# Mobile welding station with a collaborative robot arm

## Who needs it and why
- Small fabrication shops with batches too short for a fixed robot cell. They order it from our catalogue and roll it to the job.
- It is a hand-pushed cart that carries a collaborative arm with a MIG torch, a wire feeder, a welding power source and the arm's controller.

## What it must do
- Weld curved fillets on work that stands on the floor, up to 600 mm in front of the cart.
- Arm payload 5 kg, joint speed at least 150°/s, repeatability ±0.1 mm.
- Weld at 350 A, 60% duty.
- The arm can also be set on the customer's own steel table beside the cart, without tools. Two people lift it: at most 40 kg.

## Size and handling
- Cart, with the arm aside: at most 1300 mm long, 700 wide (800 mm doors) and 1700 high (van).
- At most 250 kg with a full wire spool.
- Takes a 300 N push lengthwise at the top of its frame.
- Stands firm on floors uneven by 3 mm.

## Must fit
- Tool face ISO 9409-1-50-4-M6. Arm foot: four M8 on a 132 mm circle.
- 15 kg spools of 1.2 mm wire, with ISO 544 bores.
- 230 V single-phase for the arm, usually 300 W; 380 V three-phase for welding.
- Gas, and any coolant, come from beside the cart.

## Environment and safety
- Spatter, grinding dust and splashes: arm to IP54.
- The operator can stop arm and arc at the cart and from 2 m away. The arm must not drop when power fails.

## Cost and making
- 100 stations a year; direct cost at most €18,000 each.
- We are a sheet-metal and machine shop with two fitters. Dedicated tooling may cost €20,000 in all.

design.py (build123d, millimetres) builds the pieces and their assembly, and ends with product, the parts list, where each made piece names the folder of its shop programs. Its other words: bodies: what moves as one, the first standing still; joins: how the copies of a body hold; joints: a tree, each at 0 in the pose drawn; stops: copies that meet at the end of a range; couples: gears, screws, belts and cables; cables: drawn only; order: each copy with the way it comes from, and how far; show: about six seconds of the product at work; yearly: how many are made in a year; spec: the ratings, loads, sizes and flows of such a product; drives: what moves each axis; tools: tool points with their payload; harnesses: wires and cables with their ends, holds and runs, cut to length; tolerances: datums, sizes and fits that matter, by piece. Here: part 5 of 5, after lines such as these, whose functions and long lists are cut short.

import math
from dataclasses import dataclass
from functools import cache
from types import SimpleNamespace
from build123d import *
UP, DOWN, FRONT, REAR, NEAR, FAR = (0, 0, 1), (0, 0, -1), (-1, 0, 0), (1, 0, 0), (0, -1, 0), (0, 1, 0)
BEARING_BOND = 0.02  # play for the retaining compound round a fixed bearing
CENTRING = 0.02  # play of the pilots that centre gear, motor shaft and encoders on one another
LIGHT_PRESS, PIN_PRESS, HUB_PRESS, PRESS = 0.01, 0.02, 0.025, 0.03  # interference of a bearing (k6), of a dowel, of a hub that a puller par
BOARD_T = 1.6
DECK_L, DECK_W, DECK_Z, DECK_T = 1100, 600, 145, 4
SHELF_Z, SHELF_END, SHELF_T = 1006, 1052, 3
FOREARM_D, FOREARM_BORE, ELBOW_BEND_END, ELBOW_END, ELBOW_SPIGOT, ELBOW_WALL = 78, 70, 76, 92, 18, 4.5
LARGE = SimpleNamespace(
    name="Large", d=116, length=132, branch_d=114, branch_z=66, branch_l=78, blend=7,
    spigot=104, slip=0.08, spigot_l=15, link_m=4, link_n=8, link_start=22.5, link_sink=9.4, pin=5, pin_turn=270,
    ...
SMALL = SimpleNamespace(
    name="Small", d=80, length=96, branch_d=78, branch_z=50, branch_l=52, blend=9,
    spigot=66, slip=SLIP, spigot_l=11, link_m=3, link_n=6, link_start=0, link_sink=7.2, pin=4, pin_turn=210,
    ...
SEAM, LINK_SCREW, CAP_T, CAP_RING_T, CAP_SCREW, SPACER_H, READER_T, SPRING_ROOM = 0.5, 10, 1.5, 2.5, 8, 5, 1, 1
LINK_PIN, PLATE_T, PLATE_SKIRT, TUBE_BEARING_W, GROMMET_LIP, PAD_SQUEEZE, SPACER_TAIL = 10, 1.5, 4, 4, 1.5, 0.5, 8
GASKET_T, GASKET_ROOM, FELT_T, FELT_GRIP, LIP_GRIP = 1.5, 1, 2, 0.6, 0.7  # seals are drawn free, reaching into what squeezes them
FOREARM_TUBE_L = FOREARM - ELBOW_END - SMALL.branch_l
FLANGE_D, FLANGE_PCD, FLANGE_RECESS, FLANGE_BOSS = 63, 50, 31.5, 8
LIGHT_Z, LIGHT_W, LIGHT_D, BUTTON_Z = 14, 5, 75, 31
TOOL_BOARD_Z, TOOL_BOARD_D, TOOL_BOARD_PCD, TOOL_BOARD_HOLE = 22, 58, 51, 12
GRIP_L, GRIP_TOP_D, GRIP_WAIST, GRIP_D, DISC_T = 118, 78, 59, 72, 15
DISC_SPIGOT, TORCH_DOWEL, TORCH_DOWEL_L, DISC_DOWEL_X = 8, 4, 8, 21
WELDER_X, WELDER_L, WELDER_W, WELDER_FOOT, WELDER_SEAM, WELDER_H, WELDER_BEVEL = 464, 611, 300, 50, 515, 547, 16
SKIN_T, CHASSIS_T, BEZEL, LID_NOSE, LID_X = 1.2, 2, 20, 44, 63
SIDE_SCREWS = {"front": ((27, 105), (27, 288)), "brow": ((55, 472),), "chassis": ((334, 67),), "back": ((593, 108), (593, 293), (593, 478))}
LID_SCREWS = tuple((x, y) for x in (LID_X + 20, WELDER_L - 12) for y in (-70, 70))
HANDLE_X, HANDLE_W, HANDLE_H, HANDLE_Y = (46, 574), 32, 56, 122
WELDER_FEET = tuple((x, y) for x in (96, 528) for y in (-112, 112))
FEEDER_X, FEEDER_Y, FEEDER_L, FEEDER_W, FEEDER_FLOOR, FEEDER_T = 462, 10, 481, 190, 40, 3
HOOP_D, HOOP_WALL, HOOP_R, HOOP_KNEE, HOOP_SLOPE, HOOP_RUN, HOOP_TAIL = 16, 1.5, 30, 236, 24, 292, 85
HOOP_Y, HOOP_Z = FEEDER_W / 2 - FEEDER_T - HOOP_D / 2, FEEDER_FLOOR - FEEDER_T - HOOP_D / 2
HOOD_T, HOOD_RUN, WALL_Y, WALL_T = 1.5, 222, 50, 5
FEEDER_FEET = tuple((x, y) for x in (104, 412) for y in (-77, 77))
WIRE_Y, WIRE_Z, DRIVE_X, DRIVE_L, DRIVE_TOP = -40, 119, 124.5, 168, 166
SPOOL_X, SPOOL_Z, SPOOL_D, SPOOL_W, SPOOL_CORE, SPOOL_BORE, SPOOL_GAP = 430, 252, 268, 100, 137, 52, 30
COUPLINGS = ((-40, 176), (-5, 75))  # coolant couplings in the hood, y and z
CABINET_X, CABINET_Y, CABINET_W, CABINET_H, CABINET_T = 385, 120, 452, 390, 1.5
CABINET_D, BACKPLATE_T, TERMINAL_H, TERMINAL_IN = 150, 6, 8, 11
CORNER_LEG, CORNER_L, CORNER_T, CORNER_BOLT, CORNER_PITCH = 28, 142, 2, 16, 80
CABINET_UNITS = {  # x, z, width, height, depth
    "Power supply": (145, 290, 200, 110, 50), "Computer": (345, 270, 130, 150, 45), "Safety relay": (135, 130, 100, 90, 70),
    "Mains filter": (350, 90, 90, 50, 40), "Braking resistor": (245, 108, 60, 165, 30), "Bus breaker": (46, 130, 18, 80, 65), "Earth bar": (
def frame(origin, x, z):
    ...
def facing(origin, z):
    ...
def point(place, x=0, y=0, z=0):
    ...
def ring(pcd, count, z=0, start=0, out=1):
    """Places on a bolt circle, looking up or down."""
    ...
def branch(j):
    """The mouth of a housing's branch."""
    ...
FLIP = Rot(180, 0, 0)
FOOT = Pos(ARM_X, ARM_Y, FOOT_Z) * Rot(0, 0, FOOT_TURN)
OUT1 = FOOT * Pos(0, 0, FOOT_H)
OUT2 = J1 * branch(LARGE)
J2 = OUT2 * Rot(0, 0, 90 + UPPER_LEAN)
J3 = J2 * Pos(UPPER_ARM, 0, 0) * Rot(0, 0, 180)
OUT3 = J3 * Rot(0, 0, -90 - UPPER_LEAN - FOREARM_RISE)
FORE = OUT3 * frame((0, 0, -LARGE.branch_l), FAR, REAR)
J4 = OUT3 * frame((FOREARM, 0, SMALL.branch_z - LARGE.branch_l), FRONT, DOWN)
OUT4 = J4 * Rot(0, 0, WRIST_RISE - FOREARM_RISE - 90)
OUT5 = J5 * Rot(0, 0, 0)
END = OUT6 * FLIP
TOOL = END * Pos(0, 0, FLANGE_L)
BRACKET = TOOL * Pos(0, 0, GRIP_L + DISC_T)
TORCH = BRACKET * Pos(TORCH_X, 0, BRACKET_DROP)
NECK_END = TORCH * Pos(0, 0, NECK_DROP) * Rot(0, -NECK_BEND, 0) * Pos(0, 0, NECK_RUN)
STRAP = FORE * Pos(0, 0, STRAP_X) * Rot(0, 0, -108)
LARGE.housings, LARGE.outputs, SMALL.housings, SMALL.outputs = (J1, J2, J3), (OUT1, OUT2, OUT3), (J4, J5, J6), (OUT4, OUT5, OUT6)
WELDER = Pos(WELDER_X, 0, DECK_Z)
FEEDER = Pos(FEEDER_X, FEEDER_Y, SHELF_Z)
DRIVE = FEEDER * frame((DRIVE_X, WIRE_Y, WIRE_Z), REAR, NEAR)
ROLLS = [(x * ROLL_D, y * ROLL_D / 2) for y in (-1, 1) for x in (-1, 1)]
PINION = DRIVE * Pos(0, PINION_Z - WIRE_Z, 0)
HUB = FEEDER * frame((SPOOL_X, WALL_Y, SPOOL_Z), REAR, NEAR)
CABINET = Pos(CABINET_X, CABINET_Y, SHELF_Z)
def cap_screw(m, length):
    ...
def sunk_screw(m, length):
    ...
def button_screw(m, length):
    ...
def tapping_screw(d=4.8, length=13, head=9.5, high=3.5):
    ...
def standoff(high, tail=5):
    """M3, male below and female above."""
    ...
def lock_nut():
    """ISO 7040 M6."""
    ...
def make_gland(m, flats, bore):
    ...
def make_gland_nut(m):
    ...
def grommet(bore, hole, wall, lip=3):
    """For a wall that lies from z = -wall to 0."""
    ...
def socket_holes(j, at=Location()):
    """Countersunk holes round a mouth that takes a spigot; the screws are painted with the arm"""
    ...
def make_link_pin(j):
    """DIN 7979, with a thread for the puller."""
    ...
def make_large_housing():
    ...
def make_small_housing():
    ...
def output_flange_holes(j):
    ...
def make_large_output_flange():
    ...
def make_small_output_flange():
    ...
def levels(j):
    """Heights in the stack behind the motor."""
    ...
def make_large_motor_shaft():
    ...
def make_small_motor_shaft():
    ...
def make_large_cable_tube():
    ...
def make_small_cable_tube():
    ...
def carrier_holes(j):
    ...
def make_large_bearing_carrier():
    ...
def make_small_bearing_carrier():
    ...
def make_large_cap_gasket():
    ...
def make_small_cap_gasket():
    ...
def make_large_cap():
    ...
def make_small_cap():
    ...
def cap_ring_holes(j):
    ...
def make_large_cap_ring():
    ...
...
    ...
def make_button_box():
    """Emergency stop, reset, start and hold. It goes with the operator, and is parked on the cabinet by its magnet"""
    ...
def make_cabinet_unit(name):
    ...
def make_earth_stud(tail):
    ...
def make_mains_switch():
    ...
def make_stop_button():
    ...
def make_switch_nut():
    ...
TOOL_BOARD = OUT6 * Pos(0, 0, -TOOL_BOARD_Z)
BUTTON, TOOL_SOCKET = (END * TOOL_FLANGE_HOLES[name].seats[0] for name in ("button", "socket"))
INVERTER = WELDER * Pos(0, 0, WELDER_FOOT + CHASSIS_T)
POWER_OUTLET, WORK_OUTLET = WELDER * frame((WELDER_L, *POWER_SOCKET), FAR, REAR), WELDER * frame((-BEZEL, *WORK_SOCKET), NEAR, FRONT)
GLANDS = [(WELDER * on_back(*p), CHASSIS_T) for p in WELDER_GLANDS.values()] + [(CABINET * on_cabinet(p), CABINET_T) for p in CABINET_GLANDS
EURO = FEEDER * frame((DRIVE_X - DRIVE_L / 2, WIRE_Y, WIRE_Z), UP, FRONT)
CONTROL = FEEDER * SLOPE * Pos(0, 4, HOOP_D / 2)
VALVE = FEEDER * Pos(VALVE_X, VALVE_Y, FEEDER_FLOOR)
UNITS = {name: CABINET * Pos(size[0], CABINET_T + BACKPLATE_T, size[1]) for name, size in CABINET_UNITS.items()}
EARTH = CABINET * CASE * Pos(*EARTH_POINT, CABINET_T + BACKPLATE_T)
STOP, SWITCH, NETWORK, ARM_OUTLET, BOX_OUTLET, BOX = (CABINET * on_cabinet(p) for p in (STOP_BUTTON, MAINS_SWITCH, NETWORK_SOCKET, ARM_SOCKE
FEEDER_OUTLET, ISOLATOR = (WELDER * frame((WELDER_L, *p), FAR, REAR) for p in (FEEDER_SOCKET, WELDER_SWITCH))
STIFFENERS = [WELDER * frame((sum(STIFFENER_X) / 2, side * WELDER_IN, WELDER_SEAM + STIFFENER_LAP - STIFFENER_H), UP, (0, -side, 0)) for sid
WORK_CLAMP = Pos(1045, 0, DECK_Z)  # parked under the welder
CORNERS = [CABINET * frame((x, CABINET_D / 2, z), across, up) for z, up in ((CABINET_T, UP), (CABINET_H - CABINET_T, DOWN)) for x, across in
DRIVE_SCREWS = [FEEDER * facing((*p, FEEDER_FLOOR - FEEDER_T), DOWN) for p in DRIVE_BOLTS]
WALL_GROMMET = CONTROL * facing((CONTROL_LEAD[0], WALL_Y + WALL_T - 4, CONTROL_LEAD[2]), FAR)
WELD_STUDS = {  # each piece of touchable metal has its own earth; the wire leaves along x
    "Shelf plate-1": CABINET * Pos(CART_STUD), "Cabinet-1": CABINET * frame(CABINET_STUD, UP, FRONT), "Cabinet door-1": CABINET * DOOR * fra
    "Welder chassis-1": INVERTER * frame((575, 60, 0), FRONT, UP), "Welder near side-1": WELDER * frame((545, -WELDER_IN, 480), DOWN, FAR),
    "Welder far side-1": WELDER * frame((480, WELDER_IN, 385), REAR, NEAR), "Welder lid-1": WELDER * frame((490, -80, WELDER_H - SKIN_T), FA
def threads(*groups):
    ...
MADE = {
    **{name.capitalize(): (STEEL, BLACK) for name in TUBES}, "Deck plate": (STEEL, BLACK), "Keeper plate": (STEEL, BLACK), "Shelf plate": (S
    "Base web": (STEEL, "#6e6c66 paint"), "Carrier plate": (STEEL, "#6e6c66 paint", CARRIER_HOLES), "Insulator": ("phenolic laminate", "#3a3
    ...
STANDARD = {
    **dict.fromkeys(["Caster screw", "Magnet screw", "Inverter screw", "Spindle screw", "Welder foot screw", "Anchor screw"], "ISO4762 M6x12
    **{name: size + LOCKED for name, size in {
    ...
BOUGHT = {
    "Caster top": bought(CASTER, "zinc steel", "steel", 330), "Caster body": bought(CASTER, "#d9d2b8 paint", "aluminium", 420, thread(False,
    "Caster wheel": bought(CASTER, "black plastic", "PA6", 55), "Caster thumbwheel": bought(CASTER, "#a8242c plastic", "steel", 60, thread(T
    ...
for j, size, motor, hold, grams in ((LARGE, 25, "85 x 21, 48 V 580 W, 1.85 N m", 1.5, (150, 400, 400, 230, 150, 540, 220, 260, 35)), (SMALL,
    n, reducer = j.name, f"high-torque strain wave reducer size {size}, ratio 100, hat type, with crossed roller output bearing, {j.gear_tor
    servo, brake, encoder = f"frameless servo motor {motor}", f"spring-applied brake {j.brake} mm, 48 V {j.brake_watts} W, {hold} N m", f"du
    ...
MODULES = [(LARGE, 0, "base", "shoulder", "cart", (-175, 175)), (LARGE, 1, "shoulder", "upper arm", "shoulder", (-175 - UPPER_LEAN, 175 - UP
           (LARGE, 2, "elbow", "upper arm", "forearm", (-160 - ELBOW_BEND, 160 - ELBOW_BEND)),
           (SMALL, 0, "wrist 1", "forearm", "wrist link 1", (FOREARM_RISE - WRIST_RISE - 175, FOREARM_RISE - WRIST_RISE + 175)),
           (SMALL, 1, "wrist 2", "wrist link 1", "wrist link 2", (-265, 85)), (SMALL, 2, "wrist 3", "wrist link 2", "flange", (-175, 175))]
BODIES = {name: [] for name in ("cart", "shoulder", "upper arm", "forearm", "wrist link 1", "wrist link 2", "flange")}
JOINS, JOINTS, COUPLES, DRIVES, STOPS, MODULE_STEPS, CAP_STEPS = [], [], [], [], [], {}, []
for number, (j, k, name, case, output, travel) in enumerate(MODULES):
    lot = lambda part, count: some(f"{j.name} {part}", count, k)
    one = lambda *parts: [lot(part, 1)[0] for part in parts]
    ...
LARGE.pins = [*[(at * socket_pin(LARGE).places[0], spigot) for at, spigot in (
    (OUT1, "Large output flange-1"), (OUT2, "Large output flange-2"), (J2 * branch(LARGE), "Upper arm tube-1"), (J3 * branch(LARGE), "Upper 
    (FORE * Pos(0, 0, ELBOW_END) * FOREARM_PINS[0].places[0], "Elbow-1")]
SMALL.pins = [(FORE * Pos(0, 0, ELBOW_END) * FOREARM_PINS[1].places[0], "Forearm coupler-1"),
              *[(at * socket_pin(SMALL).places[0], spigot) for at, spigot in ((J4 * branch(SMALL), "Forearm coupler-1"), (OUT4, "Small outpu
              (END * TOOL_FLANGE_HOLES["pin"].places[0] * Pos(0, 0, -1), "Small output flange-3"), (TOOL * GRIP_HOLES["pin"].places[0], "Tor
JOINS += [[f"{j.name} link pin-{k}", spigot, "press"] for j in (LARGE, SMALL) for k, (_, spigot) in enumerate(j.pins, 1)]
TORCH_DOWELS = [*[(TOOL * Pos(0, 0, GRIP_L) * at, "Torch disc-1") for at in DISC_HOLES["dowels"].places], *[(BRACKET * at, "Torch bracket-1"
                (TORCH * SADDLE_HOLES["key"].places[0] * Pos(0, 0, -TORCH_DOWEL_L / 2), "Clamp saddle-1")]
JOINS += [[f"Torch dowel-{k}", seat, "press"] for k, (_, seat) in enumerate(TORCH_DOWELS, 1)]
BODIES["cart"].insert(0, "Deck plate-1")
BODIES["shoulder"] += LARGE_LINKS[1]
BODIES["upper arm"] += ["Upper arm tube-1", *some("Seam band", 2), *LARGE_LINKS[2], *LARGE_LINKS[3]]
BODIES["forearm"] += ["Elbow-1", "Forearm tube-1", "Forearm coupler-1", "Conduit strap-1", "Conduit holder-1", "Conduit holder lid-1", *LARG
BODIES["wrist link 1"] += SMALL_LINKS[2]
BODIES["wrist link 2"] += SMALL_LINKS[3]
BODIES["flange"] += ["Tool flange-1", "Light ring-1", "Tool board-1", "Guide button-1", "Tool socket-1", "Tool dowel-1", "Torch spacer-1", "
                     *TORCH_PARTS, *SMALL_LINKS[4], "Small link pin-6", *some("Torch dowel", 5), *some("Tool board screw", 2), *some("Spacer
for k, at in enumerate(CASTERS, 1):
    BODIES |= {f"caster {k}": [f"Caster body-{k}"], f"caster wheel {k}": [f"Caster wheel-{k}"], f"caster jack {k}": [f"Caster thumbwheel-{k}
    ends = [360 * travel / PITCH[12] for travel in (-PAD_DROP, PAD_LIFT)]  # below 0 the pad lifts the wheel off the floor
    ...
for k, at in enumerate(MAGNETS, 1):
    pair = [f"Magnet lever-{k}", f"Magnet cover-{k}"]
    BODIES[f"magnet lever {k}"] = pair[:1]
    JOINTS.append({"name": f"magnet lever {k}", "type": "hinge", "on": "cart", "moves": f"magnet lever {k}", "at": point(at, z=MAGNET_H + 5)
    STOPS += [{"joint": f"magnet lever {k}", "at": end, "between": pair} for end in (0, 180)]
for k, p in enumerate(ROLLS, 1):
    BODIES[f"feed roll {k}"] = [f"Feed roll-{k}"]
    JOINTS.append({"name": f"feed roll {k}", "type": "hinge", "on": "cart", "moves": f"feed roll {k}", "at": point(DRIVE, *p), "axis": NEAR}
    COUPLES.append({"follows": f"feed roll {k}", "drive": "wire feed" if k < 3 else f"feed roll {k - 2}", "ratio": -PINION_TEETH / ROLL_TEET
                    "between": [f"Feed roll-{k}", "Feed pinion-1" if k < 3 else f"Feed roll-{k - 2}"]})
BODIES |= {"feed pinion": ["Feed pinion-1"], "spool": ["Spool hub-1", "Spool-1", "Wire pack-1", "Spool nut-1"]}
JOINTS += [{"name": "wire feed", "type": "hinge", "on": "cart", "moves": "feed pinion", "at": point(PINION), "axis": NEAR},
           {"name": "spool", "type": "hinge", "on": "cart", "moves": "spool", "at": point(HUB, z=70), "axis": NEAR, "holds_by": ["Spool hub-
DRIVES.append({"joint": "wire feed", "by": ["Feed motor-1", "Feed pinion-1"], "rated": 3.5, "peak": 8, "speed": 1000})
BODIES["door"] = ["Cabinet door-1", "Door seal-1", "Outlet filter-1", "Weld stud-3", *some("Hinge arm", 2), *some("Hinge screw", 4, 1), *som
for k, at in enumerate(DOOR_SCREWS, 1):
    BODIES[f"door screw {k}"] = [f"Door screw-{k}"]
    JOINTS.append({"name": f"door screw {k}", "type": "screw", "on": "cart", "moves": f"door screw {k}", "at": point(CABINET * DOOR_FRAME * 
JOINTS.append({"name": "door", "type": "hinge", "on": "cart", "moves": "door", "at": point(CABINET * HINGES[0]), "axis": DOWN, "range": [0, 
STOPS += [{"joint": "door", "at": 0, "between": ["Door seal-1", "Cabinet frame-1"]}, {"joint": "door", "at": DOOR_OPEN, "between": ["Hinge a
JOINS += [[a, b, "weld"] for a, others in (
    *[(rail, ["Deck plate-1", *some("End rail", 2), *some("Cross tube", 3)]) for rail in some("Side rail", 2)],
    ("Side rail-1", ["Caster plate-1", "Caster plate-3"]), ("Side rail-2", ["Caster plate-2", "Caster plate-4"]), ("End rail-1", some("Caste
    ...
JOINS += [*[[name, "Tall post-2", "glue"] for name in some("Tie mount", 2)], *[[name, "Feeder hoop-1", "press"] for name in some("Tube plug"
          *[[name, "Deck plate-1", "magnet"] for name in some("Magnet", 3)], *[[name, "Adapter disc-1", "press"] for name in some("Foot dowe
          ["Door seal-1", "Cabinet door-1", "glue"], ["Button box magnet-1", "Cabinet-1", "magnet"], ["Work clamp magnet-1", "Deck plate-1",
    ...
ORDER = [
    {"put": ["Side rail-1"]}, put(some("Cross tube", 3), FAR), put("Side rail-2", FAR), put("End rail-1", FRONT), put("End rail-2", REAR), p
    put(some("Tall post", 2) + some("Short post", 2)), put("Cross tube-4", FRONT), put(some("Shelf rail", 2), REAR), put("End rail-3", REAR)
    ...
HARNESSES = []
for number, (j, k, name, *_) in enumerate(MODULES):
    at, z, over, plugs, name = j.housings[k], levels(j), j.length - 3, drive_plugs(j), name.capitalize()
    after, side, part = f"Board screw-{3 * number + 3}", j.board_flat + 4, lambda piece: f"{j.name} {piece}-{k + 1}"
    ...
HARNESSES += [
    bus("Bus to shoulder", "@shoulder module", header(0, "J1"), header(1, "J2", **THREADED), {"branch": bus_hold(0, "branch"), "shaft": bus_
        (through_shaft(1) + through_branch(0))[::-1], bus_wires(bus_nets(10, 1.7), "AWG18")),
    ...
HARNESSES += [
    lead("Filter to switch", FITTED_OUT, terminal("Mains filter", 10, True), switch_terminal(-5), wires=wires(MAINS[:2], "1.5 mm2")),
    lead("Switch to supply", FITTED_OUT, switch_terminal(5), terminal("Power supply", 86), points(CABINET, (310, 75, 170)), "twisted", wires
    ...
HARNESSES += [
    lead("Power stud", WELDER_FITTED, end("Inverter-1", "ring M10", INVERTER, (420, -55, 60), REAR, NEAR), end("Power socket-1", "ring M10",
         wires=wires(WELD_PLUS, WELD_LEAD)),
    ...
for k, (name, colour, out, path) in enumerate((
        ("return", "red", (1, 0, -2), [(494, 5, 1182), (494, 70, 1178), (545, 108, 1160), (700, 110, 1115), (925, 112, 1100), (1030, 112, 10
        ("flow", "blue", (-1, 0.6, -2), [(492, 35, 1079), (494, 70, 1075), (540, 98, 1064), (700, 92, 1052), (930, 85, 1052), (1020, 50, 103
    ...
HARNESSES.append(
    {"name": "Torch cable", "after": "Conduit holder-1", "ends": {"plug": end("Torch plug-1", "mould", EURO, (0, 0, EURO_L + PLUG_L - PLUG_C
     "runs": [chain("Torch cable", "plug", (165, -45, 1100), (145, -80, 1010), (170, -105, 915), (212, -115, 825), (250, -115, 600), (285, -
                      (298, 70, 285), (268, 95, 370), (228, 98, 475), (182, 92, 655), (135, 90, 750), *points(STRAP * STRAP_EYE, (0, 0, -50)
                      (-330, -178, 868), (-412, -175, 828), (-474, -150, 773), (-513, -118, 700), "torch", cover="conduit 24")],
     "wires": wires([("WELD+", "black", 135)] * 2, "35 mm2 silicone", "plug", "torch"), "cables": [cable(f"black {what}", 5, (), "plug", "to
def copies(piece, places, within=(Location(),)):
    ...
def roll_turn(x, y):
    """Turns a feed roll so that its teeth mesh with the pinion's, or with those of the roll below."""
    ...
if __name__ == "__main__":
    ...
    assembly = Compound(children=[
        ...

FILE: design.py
        FOOT * FOOT_HOLES["earth"].seats[0] * sunk_screw(LARGE.link_m, LINK_SCREW),  # Bonding screw-1

        *copies(make_large_housing(), LARGE.housings),  # Large housing
        *copies(make_shaft_seal(LARGE), LARGE.housings, [Pos(0, 0, LARGE.wall_z[0])]),  # Large shaft seal
        *copies(make_stator(LARGE), LARGE.housings),  # Large stator
        *copies(make_large_motor_shaft(), LARGE.housings),  # Large motor shaft
        *copies(make_rotor(LARGE), LARGE.housings),  # Large rotor
        *copies(make_motor_bearing_inner(LARGE), LARGE.housings, [Pos(0, 0, z) for z in levels(LARGE).bearings]),  # Large motor bearing inner
        *copies(make_motor_bearing_outer(LARGE), LARGE.housings, [Pos(0, 0, z) for z in levels(LARGE).bearings]),  # Large motor bearing outer
        *copies(make_wave_washer(LARGE), LARGE.housings, [Pos(0, 0, levels(LARGE).bearings[1] + LARGE.bearing_w)]),  # Large wave washer
        *copies(make_large_bearing_carrier(), LARGE.housings),  # Large bearing carrier
        *copies(cap_screw(LARGE.small_m, LARGE.carrier_screw), LARGE.housings, carrier_holes(LARGE)["housing"].seats),  # Large carrier screw
        *copies(make_brake(LARGE), LARGE.housings),  # Large brake
        *copies(make_brake_disc(LARGE), LARGE.housings),  # Large brake disc
        *copies(cap_screw(LARGE.small_m, LARGE.brake_screw), LARGE.housings, brake_holes(LARGE).seats),  # Large brake screw
        *copies(make_wave_generator(LARGE), LARGE.housings),  # Large wave generator
        *copies(make_flexspline(LARGE), LARGE.housings),  # Large flexspline
        *copies(make_output_bearing_outer(LARGE), LARGE.housings),  # Large output bearing outer
        *copies(make_output_bearing_inner(LARGE), LARGE.outputs),  # Large output bearing inner
        *copies(make_circular_spline(LARGE), LARGE.outputs),  # Large circular spline
        *copies(cap_screw(LARGE.gear_m, LARGE.gear_screw), LARGE.housings, gear_holes(LARGE).seats),  # Large gear screw
        *copies(make_output_seal(LARGE), LARGE.housings),  # Large output seal
        *copies(make_large_output_flange(), LARGE.outputs),  # Large output flange
        *copies(make_large_cable_tube(), LARGE.outputs),  # Large cable tube
        *copies(make_felt_ring(LARGE), LARGE.outputs, [Pos(0, 0, LARGE.spline_z[0] - 0.5)]),  # Large felt ring
        *copies(cap_screw(LARGE.gear_m, LARGE.out_screw), LARGE.outputs, output_flange_holes(LARGE)["gear"].seats),  # Large output screw
        *copies(make_motor_encoder_ring(LARGE), LARGE.housings),  # Large motor encoder ring
        *copies(make_output_encoder_ring(LARGE), LARGE.outputs),  # Large output encoder ring
        *copies(standoff(LARGE.post_h), LARGE.housings, carrier_holes(LARGE)["posts"].places),  # Large standoff
        *copies(make_encoder_reader(LARGE), LARGE.housings, [Pos(0, 0, levels(LARGE).reader)]),  # Large encoder reader
        *copies(make_large_drive_plate(), LARGE.housings, [Pos(0, 0, levels(LARGE).plate)]),  # Large drive plate
        *copies(make_tube_bearing_inner(LARGE), LARGE.outputs, [Pos(0, 0, levels(LARGE).plate)]),  # Large tube bearing inner
        *copies(make_tube_bearing_outer(LARGE), LARGE.housings, [Pos(0, 0, levels(LARGE).plate)]),  # Large tube bearing outer
        *copies(make_gap_pad(LARGE), LARGE.housings, [Pos(0, 0, levels(LARGE).plate + PLATE_T)]),  # Large gap pad
        *copies(grommet(LARGE.bundle, LARGE.board_hole, BOARD_T, GROMMET_LIP), LARGE.housings, [grommet_places(LARGE)["shaft"]]),  # Large shaft grommet
        *copies(grommet(LARGE.bundle, LARGE.board_hole, PLATE_T, GROMMET_LIP), LARGE.housings, [grommet_places(LARGE)["branch"]]),  # Large branch grommet
        *copies(make_link_pin(LARGE), [at for at, _ in LARGE.pins], [Pos(0, 0, -0.2)]),  # Large link pin
        *copies(standoff(SPACER_H, SPACER_TAIL), LARGE.housings, ring(LARGE.post_pcd, 3, levels(LARGE).plate + PLATE_T, 60)),  # Board spacer
        *copies(make_large_drive_board(), LARGE.housings, [Pos(0, 0, levels(LARGE).board)]),  # Large drive board
        *copies(cap_screw(3, 5), LARGE.housings, ring(LARGE.post_pcd, 3, levels(LARGE).board + BOARD_T, 60)),  # Board screw
        *copies(make_large_cap_gasket(), LARGE.housings, [Pos(0, 0, LARGE.length)]),  # Large cap gasket
        *copies(make_large_cap(), LARGE.housings, [Pos(0, 0, LARGE.length + GASKET_ROOM)]),  # Large cap
        *copies(make_large_cap_ring(), LARGE.housings, [Pos(0, 0, LARGE.length + GASKET_ROOM + CAP_T)]),  # Large cap ring
        *copies(button_screw(LARGE.small_m, CAP_SCREW), [at * Pos(0, 0, LARGE.length + GASKET_ROOM + CAP_T) for at in LARGE.housings], cap_ring_holes(LARGE).seats),  # Large cap screw

        *copies(make_small_housing(), SMALL.housings),  # Small housing
        *copies(make_shaft_seal(SMALL), SMALL.housings, [Pos(0, 0, SMALL.wall_z[0])]),  # Small shaft seal
        *copies(make_stator(SMALL), SMALL.housings),  # Small stator
        *copies(make_small_motor_shaft(), SMALL.housings),  # Small motor shaft
        *copies(make_rotor(SMALL), SMALL.housings),  # Small rotor
        *copies(make_motor_bearing_inner(SMALL), SMALL.housings, [Pos(0, 0, z) for z in levels(SMALL).bearings]),  # Small motor bearing inner
        *copies(make_motor_bearing_outer(SMALL), SMALL.housings, [Pos(0, 0, z) for z in levels(SMALL).bearings]),  # Small motor bearing outer
        *copies(make_wave_washer(SMALL), SMALL.housings, [Pos(0, 0, levels(SMALL).bearings[1] + SMALL.bearing_w)]),  # Small wave washer
        *copies(make_small_bearing_carrier(), SMALL.housings),  # Small bearing carrier
        *copies(cap_screw(SMALL.small_m, SMALL.carrier_screw), SMALL.housings, carrier_holes(SMALL)["housing"].seats),  # Small carrier screw
        *copies(make_brake(SMALL), SMALL.housings),  # Small brake
        *copies(make_brake_disc(SMALL), SMALL.housings),  # Small brake disc
        *copies(cap_screw(SMALL.small_m, SMALL.brake_screw), SMALL.housings, brake_holes(SMALL).seats),  # Small brake screw
        *copies(make_wave_generator(SMALL), SMALL.housings),  # Small wave generator
        *copies(make_flexspline(SMALL), SMALL.housings),  # Small flexspline
        *copies(make_output_bearing_outer(SMALL), SMALL.housings),  # Small output bearing outer
        *copies(make_output_bearing_inner(SMALL), SMALL.outputs),  # Small output bearing inner
        *copies(make_circular_spline(SMALL), SMALL.outputs),  # Small circular spline
        *copies(cap_screw(SMALL.gear_m, SMALL.gear_screw), SMALL.housings, gear_holes(SMALL).seats),  # Small gear screw
        *copies(make_output_seal(SMALL), SMALL.housings),  # Small output seal
        *copies(make_small_output_flange(), SMALL.outputs),  # Small output flange
        *copies(make_small_cable_tube(), SMALL.outputs),  # Small cable tube
        *copies(make_felt_ring(SMALL), SMALL.outputs, [Pos(0, 0, SMALL.spline_z[0] - 0.5)]),  # Small felt ring
        *copies(cap_screw(SMALL.gear_m, SMALL.out_screw), SMALL.outputs, output_flange_holes(SMALL)["gear"].seats),  # Small output screw
        *copies(make_motor_encoder_ring(SMALL), SMALL.housings),  # Small motor encoder ring
        *copies(make_output_encoder_ring(SMALL), SMALL.outputs),  # Small output encoder ring
        *copies(standoff(SMALL.post_h), SMALL.housings, carrier_holes(SMALL)["posts"].places),  # Small standoff
        *copies(make_encoder_reader(SMALL), SMALL.housings, [Pos(0, 0, levels(SMALL).reader)]),  # Small encoder reader
        *copies(make_small_drive_plate(), SMALL.housings, [Pos(0, 0, levels(SMALL).plate)]),  # Small drive plate
        *copies(make_tube_bearing_inner(SMALL), SMALL.outputs, [Pos(0, 0, levels(SMALL).plate)]),  # Small tube bearing inner
        *copies(make_tube_bearing_outer(SMALL), SMALL.housings, [Pos(0, 0, levels(SMALL).plate)]),  # Small tube bearing outer
        *copies(make_gap_pad(SMALL), SMALL.housings, [Pos(0, 0, levels(SMALL).plate + PLATE_T)]),  # Small gap pad
        *copies(grommet(SMALL.bundle, SMALL.board_hole, BOARD_T, GROMMET_LIP), SMALL.housings, [grommet_places(SMALL)["shaft"]]),  # Small shaft grommet
        *copies(grommet(SMALL.bundle, SMALL.board_hole, PLATE_T, GROMMET_LIP), SMALL.housings, [grommet_places(SMALL)["branch"]]),  # Small branch grommet
        *copies(make_link_pin(SMALL), [at for at, _ in SMALL.pins], [Pos(0, 0, -0.2)]),  # Small link pin
        *copies(standoff(SPACER_H, SPACER_TAIL), SMALL.housings, ring(SMALL.post_pcd, 3, levels(SMALL).plate + PLATE_T, 60)),  # Board spacer
        *copies(make_small_drive_board(), SMALL.housings, [Pos(0, 0, levels(SMALL).board)]),  # Small drive board
        *copies(cap_screw(3, 5), SMALL.housings, ring(SMALL.post_pcd, 3, levels(SMALL).board + BOARD_T, 60)),  # Board screw
        *copies(make_small_cap_gasket(), SMALL.housings, [Pos(0, 0, SMALL.length)]),  # Small cap gasket
        *copies(make_small_cap(), SMALL.housings, [Pos(0, 0, SMALL.length + GASKET_ROOM)]),  # Small cap
        *copies(make_small_cap_ring(), SMALL.housings, [Pos(0, 0, SMALL.length + GASKET_ROOM + CAP_T)]),  # Small cap ring
        *copies(button_screw(SMALL.small_m, CAP_SCREW), [at * Pos(0, 0, SMALL.length + GASKET_ROOM + CAP_T) for at in SMALL.housings], cap_ring_holes(SMALL).seats),  # Small cap screw

        J2 * branch(LARGE) * Pos(0, 0, -LARGE.spigot_l) * make_upper_arm_tube(),  # Upper arm tube-1
        *copies(make_seam_band(), [J2, J3], [branch(LARGE)]),  # Seam band
        OUT3 * make_elbow(),  # Elbow-1
        FORE * Pos(0, 0, ELBOW_END) * make_forearm_tube(),  # Forearm tube-1
        FORE * Pos(0, 0, ELBOW_END + FOREARM_TUBE_L) * make_forearm_coupler(),  # Forearm coupler-1
        *copies(sunk_screw(LARGE.link_m, LINK_SCREW), [OUT1, OUT2, J2 * branch(LARGE), J3 * branch(LARGE), OUT3], socket_holes(LARGE).seats),  # Large link screw
        *copies(sunk_screw(LARGE.link_m, LINK_SCREW), [FORE * Pos(0, 0, ELBOW_END)], FOREARM_HOLES[0].seats),  # Large link screw
        *copies(sunk_screw(SMALL.link_m, LINK_SCREW), [FORE * Pos(0, 0, ELBOW_END)], FOREARM_HOLES[1].seats),  # Small link screw
        *copies(sunk_screw(SMALL.link_m, LINK_SCREW), [J4 * branch(SMALL), OUT4, OUT5], socket_holes(SMALL).seats),  # Small link screw
        *copies(sunk_screw(SMALL.link_m, LINK_SCREW), [END], TOOL_FLANGE_HOLES["link"].seats),  # Small link screw
        STRAP * make_conduit_strap(),  # Conduit strap-1
        STRAP * make_conduit_holder(Keep.BOTTOM),  # Conduit holder-1
        STRAP * make_conduit_holder(Keep.TOP),  # Conduit holder lid-1
        END * make_tool_flange(),  # Tool flange-1
        END * Pos(0, 0, LIGHT_Z) * make_light_ring(),  # Light ring-1
        TOOL_BOARD * make_tool_board(),  # Tool board-1
        *copies(cap_screw(2.5, 6), [TOOL_BOARD], ring(TOOL_BOARD_PCD, 2, BOARD_T)),  # Tool board screw
        BUTTON * make_guide_button(),  # Guide button-1
        TOOL_SOCKET * make_tool_socket(),  # Tool socket-1

        TOOL * Pos(FLANGE_PCD / 2, 0, -6) * dowel(6, 12),  # Tool dowel-1
        TOOL * make_torch_spacer(),  # Torch spacer-1
        TOOL * Pos(0, 0, GRIP_L) * make_torch_disc(),  # Torch disc-1
        *copies(cap_screw(6, 130), [TOOL * Pos(0, 0, GRIP_L)], DISC_HOLES["bolts"].seats),  # Spacer bolt
        *copies(dowel(TORCH_DOWEL, TORCH_DOWEL_L), [at for at, _ in TORCH_DOWELS], [Pos(0, 0, -TORCH_DOWEL_L / 2)]),  # Torch dowel
        BRACKET * make_torch_bracket(),  # Torch bracket-1
        *copies(cap_screw(5, 20), [BRACKET], BRACKET_HOLES["disc"].seats),  # Bracket screw
        TORCH * make_clamp_saddle(),  # Clamp saddle-1
        *copies(cap_screw(4, 20), [BRACKET], BRACKET_HOLES["saddle"].seats),  # Saddle screw
        TORCH * make_clamp_cap(),  # Clamp cap-1
        *copies(cap_screw(5, 20), [TORCH], CLAMP_CAP_HOLES.seats),  # Clamp screw
        TORCH * make_torch_body(),  # Torch body-1
        TORCH * make_torch_neck(),  # Torch neck-1
        NECK_END * make_tip_holder(),  # Tip holder-1
        NECK_END * make_contact_tip(),  # Contact tip-1
        NECK_END * make_gas_nozzle(),  # Gas nozzle-1

        WELDER * make_welder_chassis(),  # Welder chassis-1
        WELDER * make_welder_back(),  # Welder back-1
        *copies(make_welder_foot(), [WELDER], [Pos(*p) for p in WELDER_FEET]),  # Welder foot

        *copies(cap_screw(6, 12), [WELDER], [Pos(*p, WELDER_FOOT + CHASSIS_T) for p in WELDER_FEET]),  # Welder foot screw
        *copies(cap_screw(6, 12), [Pos(0, 0, DECK_Z - DECK_T)], WELDER_ANCHORS.places),  # Anchor screw
        INVERTER * make_inverter(),  # Inverter-1
        *copies(cap_screw(6, 12), [WELDER * Pos(0, 0, WELDER_FOOT)], INVERTER_HOLES.places),  # Inverter screw
        WELDER * make_welder_front(),  # Welder front-1
        WELDER * make_welder_brow(),  # Welder brow-1
        WELDER * make_welder_fascia(),  # Welder fascia-1
        WELDER * PANEL * make_welder_panel(),  # Welder panel-1
        *copies(tapping_screw(), [WELDER * at for at in PANEL_SCREWS], [Pos(0, 0, 2)]),  # Panel screw
        WELDER * frame((0, -WELDER_IN, 0), REAR, NEAR) * make_welder_near_side(),  # Welder near side-1
        WELDER * frame((0, WELDER_IN, 0), REAR, NEAR) * make_welder_far_side(),  # Welder far side-1
        *copies(make_side_stiffener(), STIFFENERS),  # Side stiffener
        *copies(tapping_screw(), [WELDER], side_places(SIDE_SCREWS)),  # Side screw
        WELDER * make_welder_lid(),  # Welder lid-1
        *copies(tapping_screw(), [WELDER], [Pos(*p, WELDER_H) for p in LID_SCREWS]),  # Lid screw
        *copies(make_welder_handle(), [WELDER], HANDLES),  # Welder handle
        *copies(tapping_screw(length=19), [WELDER], [at for x in HANDLE_X for at in handle_places(x, WELDER_H - SKIN_T - CHASSIS_T)]),  # Handle screw
        POWER_OUTLET * make_weld_socket(),  # Power socket-1
        WORK_OUTLET * make_weld_socket(),  # Work socket-1
        *copies(make_weld_socket_nut(), [POWER_OUTLET, WORK_OUTLET], [Pos(0, 0, -CHASSIS_T) * FLIP]),  # Socket nut
        *copies(make_weld_plug(), [POWER_OUTLET, WORK_OUTLET]),  # Weld plug
        WORK_CLAMP * make_work_clamp(),  # Work clamp-1
        WORK_CLAMP * make_pot_magnet(),  # Work clamp magnet-1
        ISOLATOR * make_welder_switch(),  # Welder switch-1
        ISOLATOR * make_welder_switch_knob(),  # Welder switch knob-1
        *copies(make_panel_socket(20, 23, M23_H), [ARM_OUTLET, FEEDER_OUTLET]),  # Cable socket
        *copies(make_gland_nut(20), [ARM_OUTLET * Pos(0, 0, -CABINET_T), FEEDER_OUTLET * Pos(0, 0, -CHASSIS_T)], [FLIP]),  # Cable socket nut
        GLANDS[0][0] * make_gland(20, 24, 13),  # Mains gland-1
        GLANDS[0][0] * Pos(0, 0, -CHASSIS_T) * FLIP * make_gland_nut(20),  # Mains gland nut-1
        *copies(make_gland(16, 19, 10), [at for at, _ in GLANDS[1:]]),  # Gland
        *copies(make_gland_nut(16), [at * Pos(0, 0, -wall) * FLIP for at, wall in GLANDS[1:]]),  # Gland nut

        FEEDER * make_feeder_base(),  # Feeder base-1
        FEEDER * make_feeder_hoop(),  # Feeder hoop-1
        *copies(make_tube_plug(), [FEEDER], [facing((HOOP_TAIL, y, HOOP_Z), REAR) for y in (-HOOP_Y, HOOP_Y)]),  # Tube plug
        FEEDER * make_feeder_hood(),  # Feeder hood-1
        FEEDER * frame((0, WALL_Y + WALL_T, 0), REAR, NEAR) * make_feeder_wall(),  # Feeder wall-1
        *copies(make_feeder_foot(), [FEEDER], [Pos(*p) for p in FEEDER_FEET]),  # Feeder foot
        *copies(button_screw(6, 12), [FEEDER], [Pos(*p, FEEDER_FLOOR) for p in FEEDER_FEET]),  # Feeder foot screw
        *copies(cap_screw(6, 12), [Pos(0, 0, SHELF_Z - SHELF_T)], FEEDER_ANCHORS.places),  # Anchor screw
        DRIVE * make_wire_drive_body(),  # Wire drive body-1
        FEEDER * Pos(0, 0, FEEDER_FLOOR) * make_drive_insulator(),  # Drive insulator-1
        *copies(make_insulating_bush(), DRIVE_SCREWS),  # Insulating bush
        *copies(cap_screw(6, 16), DRIVE_SCREWS, [Pos(0, 0, 1.5)]),  # Wire drive screw
        DRIVE * make_pressure_arm(-1),  # Front pressure arm-1
        DRIVE * make_pressure_arm(1),  # Rear pressure arm-1
        *copies(make_feed_roll(), [DRIVE], [Pos(*p) * Rot(0, 0, roll_turn(*p)) for p in ROLLS]),  # Feed roll
        *copies(make_roll_keeper(), [DRIVE], KNOB_HOLES[1].places),  # Roll keeper
        *copies(make_roll_knob(), [DRIVE], [Pos(x, y, 14) for x, y in ROLLS[2:]]),  # Roll knob
        *copies(make_tension_knob(), [DRIVE], KNOB_HOLES[0].places),  # Tension knob
        DRIVE * make_wire_drive_cover(),  # Wire drive cover-1
        PINION * make_feed_pinion(),  # Feed pinion-1
        PINION * make_feed_motor(),  # Feed motor-1
        PINION * make_feed_encoder(),  # Feed encoder-1
        EURO * make_torch_socket(),  # Torch socket-1
        FEEDER * on_hood(WIRE_Y, WIRE_Z) * grommet(16, HOOD_HOLE, HOOD_T),  # Socket grommet-1
        WALL_GROMMET * grommet(15, WALL_HOLE, WALL_T),  # Wall grommet-1
        EURO * Pos(0, 0, EURO_L) * make_torch_plug(),  # Torch plug-1
        *copies(make_hose_coupling(), [FEEDER * on_hood(*p) for p in COUPLINGS]),  # Hose coupling
        *copies(make_coupling_nut(), [FEEDER * on_hood(*p) for p in COUPLINGS], [Pos(0, 0, -HOOD_T) * FLIP]),  # Coupling nut
        CONTROL * make_feeder_control(),  # Feeder control-1
        *copies(cap_screw(4, 10), [FEEDER], CONTROL_SCREWS),  # Control screw
        VALVE * make_gas_valve(),  # Gas valve-1
        *copies(cap_screw(4, 8), [VALVE * Pos(0, 0, -FEEDER_T)], VALVE_HOLES.places),  # Valve screw
        HUB * make_spool_spindle(),  # Spool spindle-1
        *copies(cap_screw(6, 12), [HUB * Pos(0, 0, -WALL_T)], HUB_HOLES.places),  # Spindle screw
        HUB * make_spool_hub(),  # Spool hub-1
        HUB * Pos(0, 0, SPOOL_GAP) * make_spool(),  # Spool-1
        HUB * Pos(0, 0, SPOOL_GAP) * make_wire_pack(),  # Wire pack-1
        HUB * Pos(0, 0, SPOOL_GAP + SPOOL_W) * Rot(0, 0, 14) * make_spool_nut(),  # Spool nut-1

        CABINET * CASE * make_cabinet(),  # Cabinet-1
        CABINET * CASE * Pos(0, 0, CABINET_T) * make_backplate(),  # Backplate-1
        *copies(make_cabinet_corner(), CORNERS),  # Cabinet corner
        CABINET * DOOR_FRAME * make_cabinet_frame(),  # Cabinet frame-1
        *copies(make_mount_plug(), [CABINET * CASE * Pos(0, 0, CABINET_T)], BACKPLATE_HOLES[1].places),  # Mount plug
        *copies(button_screw(6, 8), [CABINET * CASE], BACKPLATE_HOLES[0].places),  # Backplate screw
        EARTH * make_earth_stud(BACKPLATE_T - 0.5),  # Earth stud-1
        *copies(make_earth_stud(0), WELD_STUDS.values()),  # Weld stud
        *copies(cap_screw(6, 16), [CABINET], [Pos(*p, CABINET_T + CORNER_T) for p in CABINET_BOLTS]),  # Cabinet bolt
        *copies(lock_nut(), [CABINET], [Pos(*p, -SHELF_T) * FLIP for p in CABINET_BOLTS]),  # Cabinet nut
        UNITS["Power supply"] * make_cabinet_unit("Power supply"),  # Power supply-1
        UNITS["Computer"] * make_cabinet_unit("Computer"),  # Computer-1
        UNITS["Safety relay"] * make_cabinet_unit("Safety relay"),  # Safety relay-1
        UNITS["Mains filter"] * make_cabinet_unit("Mains filter"),  # Mains filter-1
        UNITS["Braking resistor"] * make_cabinet_unit("Braking resistor"),  # Braking resistor-1
        UNITS["Bus breaker"] * make_cabinet_unit("Bus breaker"),  # Bus breaker-1
        UNITS["Earth bar"] * make_cabinet_unit("Earth bar"),  # Earth bar-1
        *copies(cap_screw(4, 8), [CABINET], [facing((x, CABINET_T + BACKPLATE_T + 2.5, z), FAR) for name in CABINET_UNITS for x, z in unit_screws(name)]),  # Unit screw
        CABINET * DOOR * make_cabinet_door(),  # Cabinet door-1
        CABINET * DOOR * Pos(0, 0, CABINET_T) * make_door_seal(),  # Door seal-1
        *copies(cap_screw(4, 8), [CABINET * DOOR], DOOR_SCREWS),  # Door screw
        *copies(make_hinge_leaf(), [CABINET], HINGES),  # Hinge leaf
        *copies(make_hinge_arm(), [CABINET], HINGES),  # Hinge arm
        *copies(tapping_screw(), [CABINET], [at * screw for holes in HINGE_HOLES.values() for at in HINGES for screw in holes.places]),  # Hinge screw
        CABINET * FILTERS[0] * make_air_filter(35),  # Filter fan-1
        CABINET * FILTERS[1] * make_air_filter(12),  # Outlet filter-1
        *copies(tapping_screw(), [CABINET * at for at in FILTERS], FILTER_HOLES.places),  # Filter screw
        BOX * make_button_box(),  # Button box-1
        BOX * make_pot_magnet(),  # Button box magnet-1
        BOX_OUTLET * make_panel_socket(16, 12, M12_H),  # Box socket-1
        BOX_OUTLET * Pos(0, 0, -CABINET_T) * FLIP * make_gland_nut(16),  # Box socket nut-1
        NETWORK * make_panel_socket(22, 24, RJ45_H),  # Network socket-1
        STOP * make_stop_button(),  # Emergency stop button-1
        SWITCH * make_mains_switch(),  # Mains switch-1
        *copies(make_switch_nut(), [STOP, SWITCH, NETWORK], [Pos(0, 0, -CABINET_T) * FLIP]),  # Switch nut
    ])


SEAM_POSES = [dict(zip([module[2] for module in MODULES], pose)) for pose in ((16, 3, 34, 34, -17, 78), (9, 17, 18, 42, -10, 37), (-3, 21, 13, 44, -1, 3), (-15, 14, 23, 45, 9, -31), (-24, -2, 42, 38, 16, -69))]


def seats(*rows):
    """Round faces (diameter, z, grade) that centre a joint's parts."""
    return {"features": [{"at": [-d / 2, 0, z], "size": grade, "position": 0.03} for d, z, grade in rows]}


TOLERANCES = {f"{j.name} {part}": seats(*rows) for j, z in ((LARGE, levels(LARGE)), (SMALL, levels(SMALL))) for part, rows in {
    "housing": [(j.gear, j.race_z + 2, "H6"), (j.bearing_d + BEARING_BOND, z.bearings[0] + 2, "H6"), (j.room, z.bearings[1] + 2, "H6")],
    "bearing carrier": [(j.room - CENTRING, z.bearings[1] + 2, "js6"), (j.bearing_d, z.bearings[1] + 2, "H6")],
    "drive plate": [(j.room - CENTRING, -2, "js6"), (j.board_d, -2, "H7"), (j.tube_bearing_d, 2, "H6")],
    "output flange": [(j.spline_d, 0, "H6"), (j.tube, j.spline_z[0] - 2, "H6")],
    "cable tube": [(j.tube + PRESS, 0, "js6"), (j.tube_seat + LIGHT_PRESS, z.plate, "js6")]}.items()}

product = {
    "name": "Mobile cobot welding cart",
    "yearly": 100,
    "pieces": {**{name: {"folder": name.lower().replace(" ", "_"), "material": material, "finish": finish, **({"threads": threads(*holes)} if holes else {})} for name, (material, finish, *holes) in MADE.items()},
               **{name: {"bought": size, **({"finish": "zinc steel"} if size.startswith(("TAPPING", "ISO7380")) or name == "Magnet screw" else {})} for name, size in STANDARD.items()}, **BOUGHT},
    "bodies": BODIES, "joins": JOINS, "joints": JOINTS, "stops": STOPS, "couples": COUPLES, "drives": DRIVES, "tolerances": TOLERANCES,
    "tools": [{"on": "Tool flange-1", "at": point(TOOL), "payload_kg": 5}],  # the torch and its holder, 1.7 kg, count toward this payload
    "harnesses": HARNESSES,
    # The welding wire, from the spool to the drive's inlet guide
    "cables": [{"d": 1.2, "finish": "copper", "through": [["cart", point(FEEDER, SPOOL_X + 10, WIRE_Y, SPOOL_Z - WIRE_PACK_D / 2 - 0.2), [-1, 0, -0.1]], ["cart", point(DRIVE, DRIVE_L / 2 + 14), FRONT]]}],
    "order": ORDER,
    "show": [{"move": SEAM_POSES[0], "seconds": 1.3},
             *[{"move": {**pose, "wire feed": -360 * k, "spool": -65 * k}, "seconds": 0.9, "steady": True} for k, pose in enumerate(SEAM_POSES[1:], 1)],
             {"move": dict.fromkeys(SEAM_POSES[0], 0), "seconds": 1.3}],
    # Volts and watts are the controller's; the welder takes 380 V 14 kVA by its own cable. Of the gas's way, the stretch through the torch is listed
    "spec": {"grams": 215000, "volts": 230, "watts": 300, "mates": [["Tool flange-1", "PCD 50"], ["Foot-1", "PCD 132"]],
             "flows": [{"of": "argon", "bar": 0.5, "in": point(TORCH, z=TORCH_INLET + 3), "out": point(NECK_END, 5.5, 0, 50), "bore": 1.5}],
             "loads": [{"on": "End rail-4", "newtons": 300, "way": FRONT}, {"on": "Cabinet-1", "newtons": 200, "way": NEAR}, {"on": "Clamp cap-1", "newtons": 200, "way": FAR}]},
}
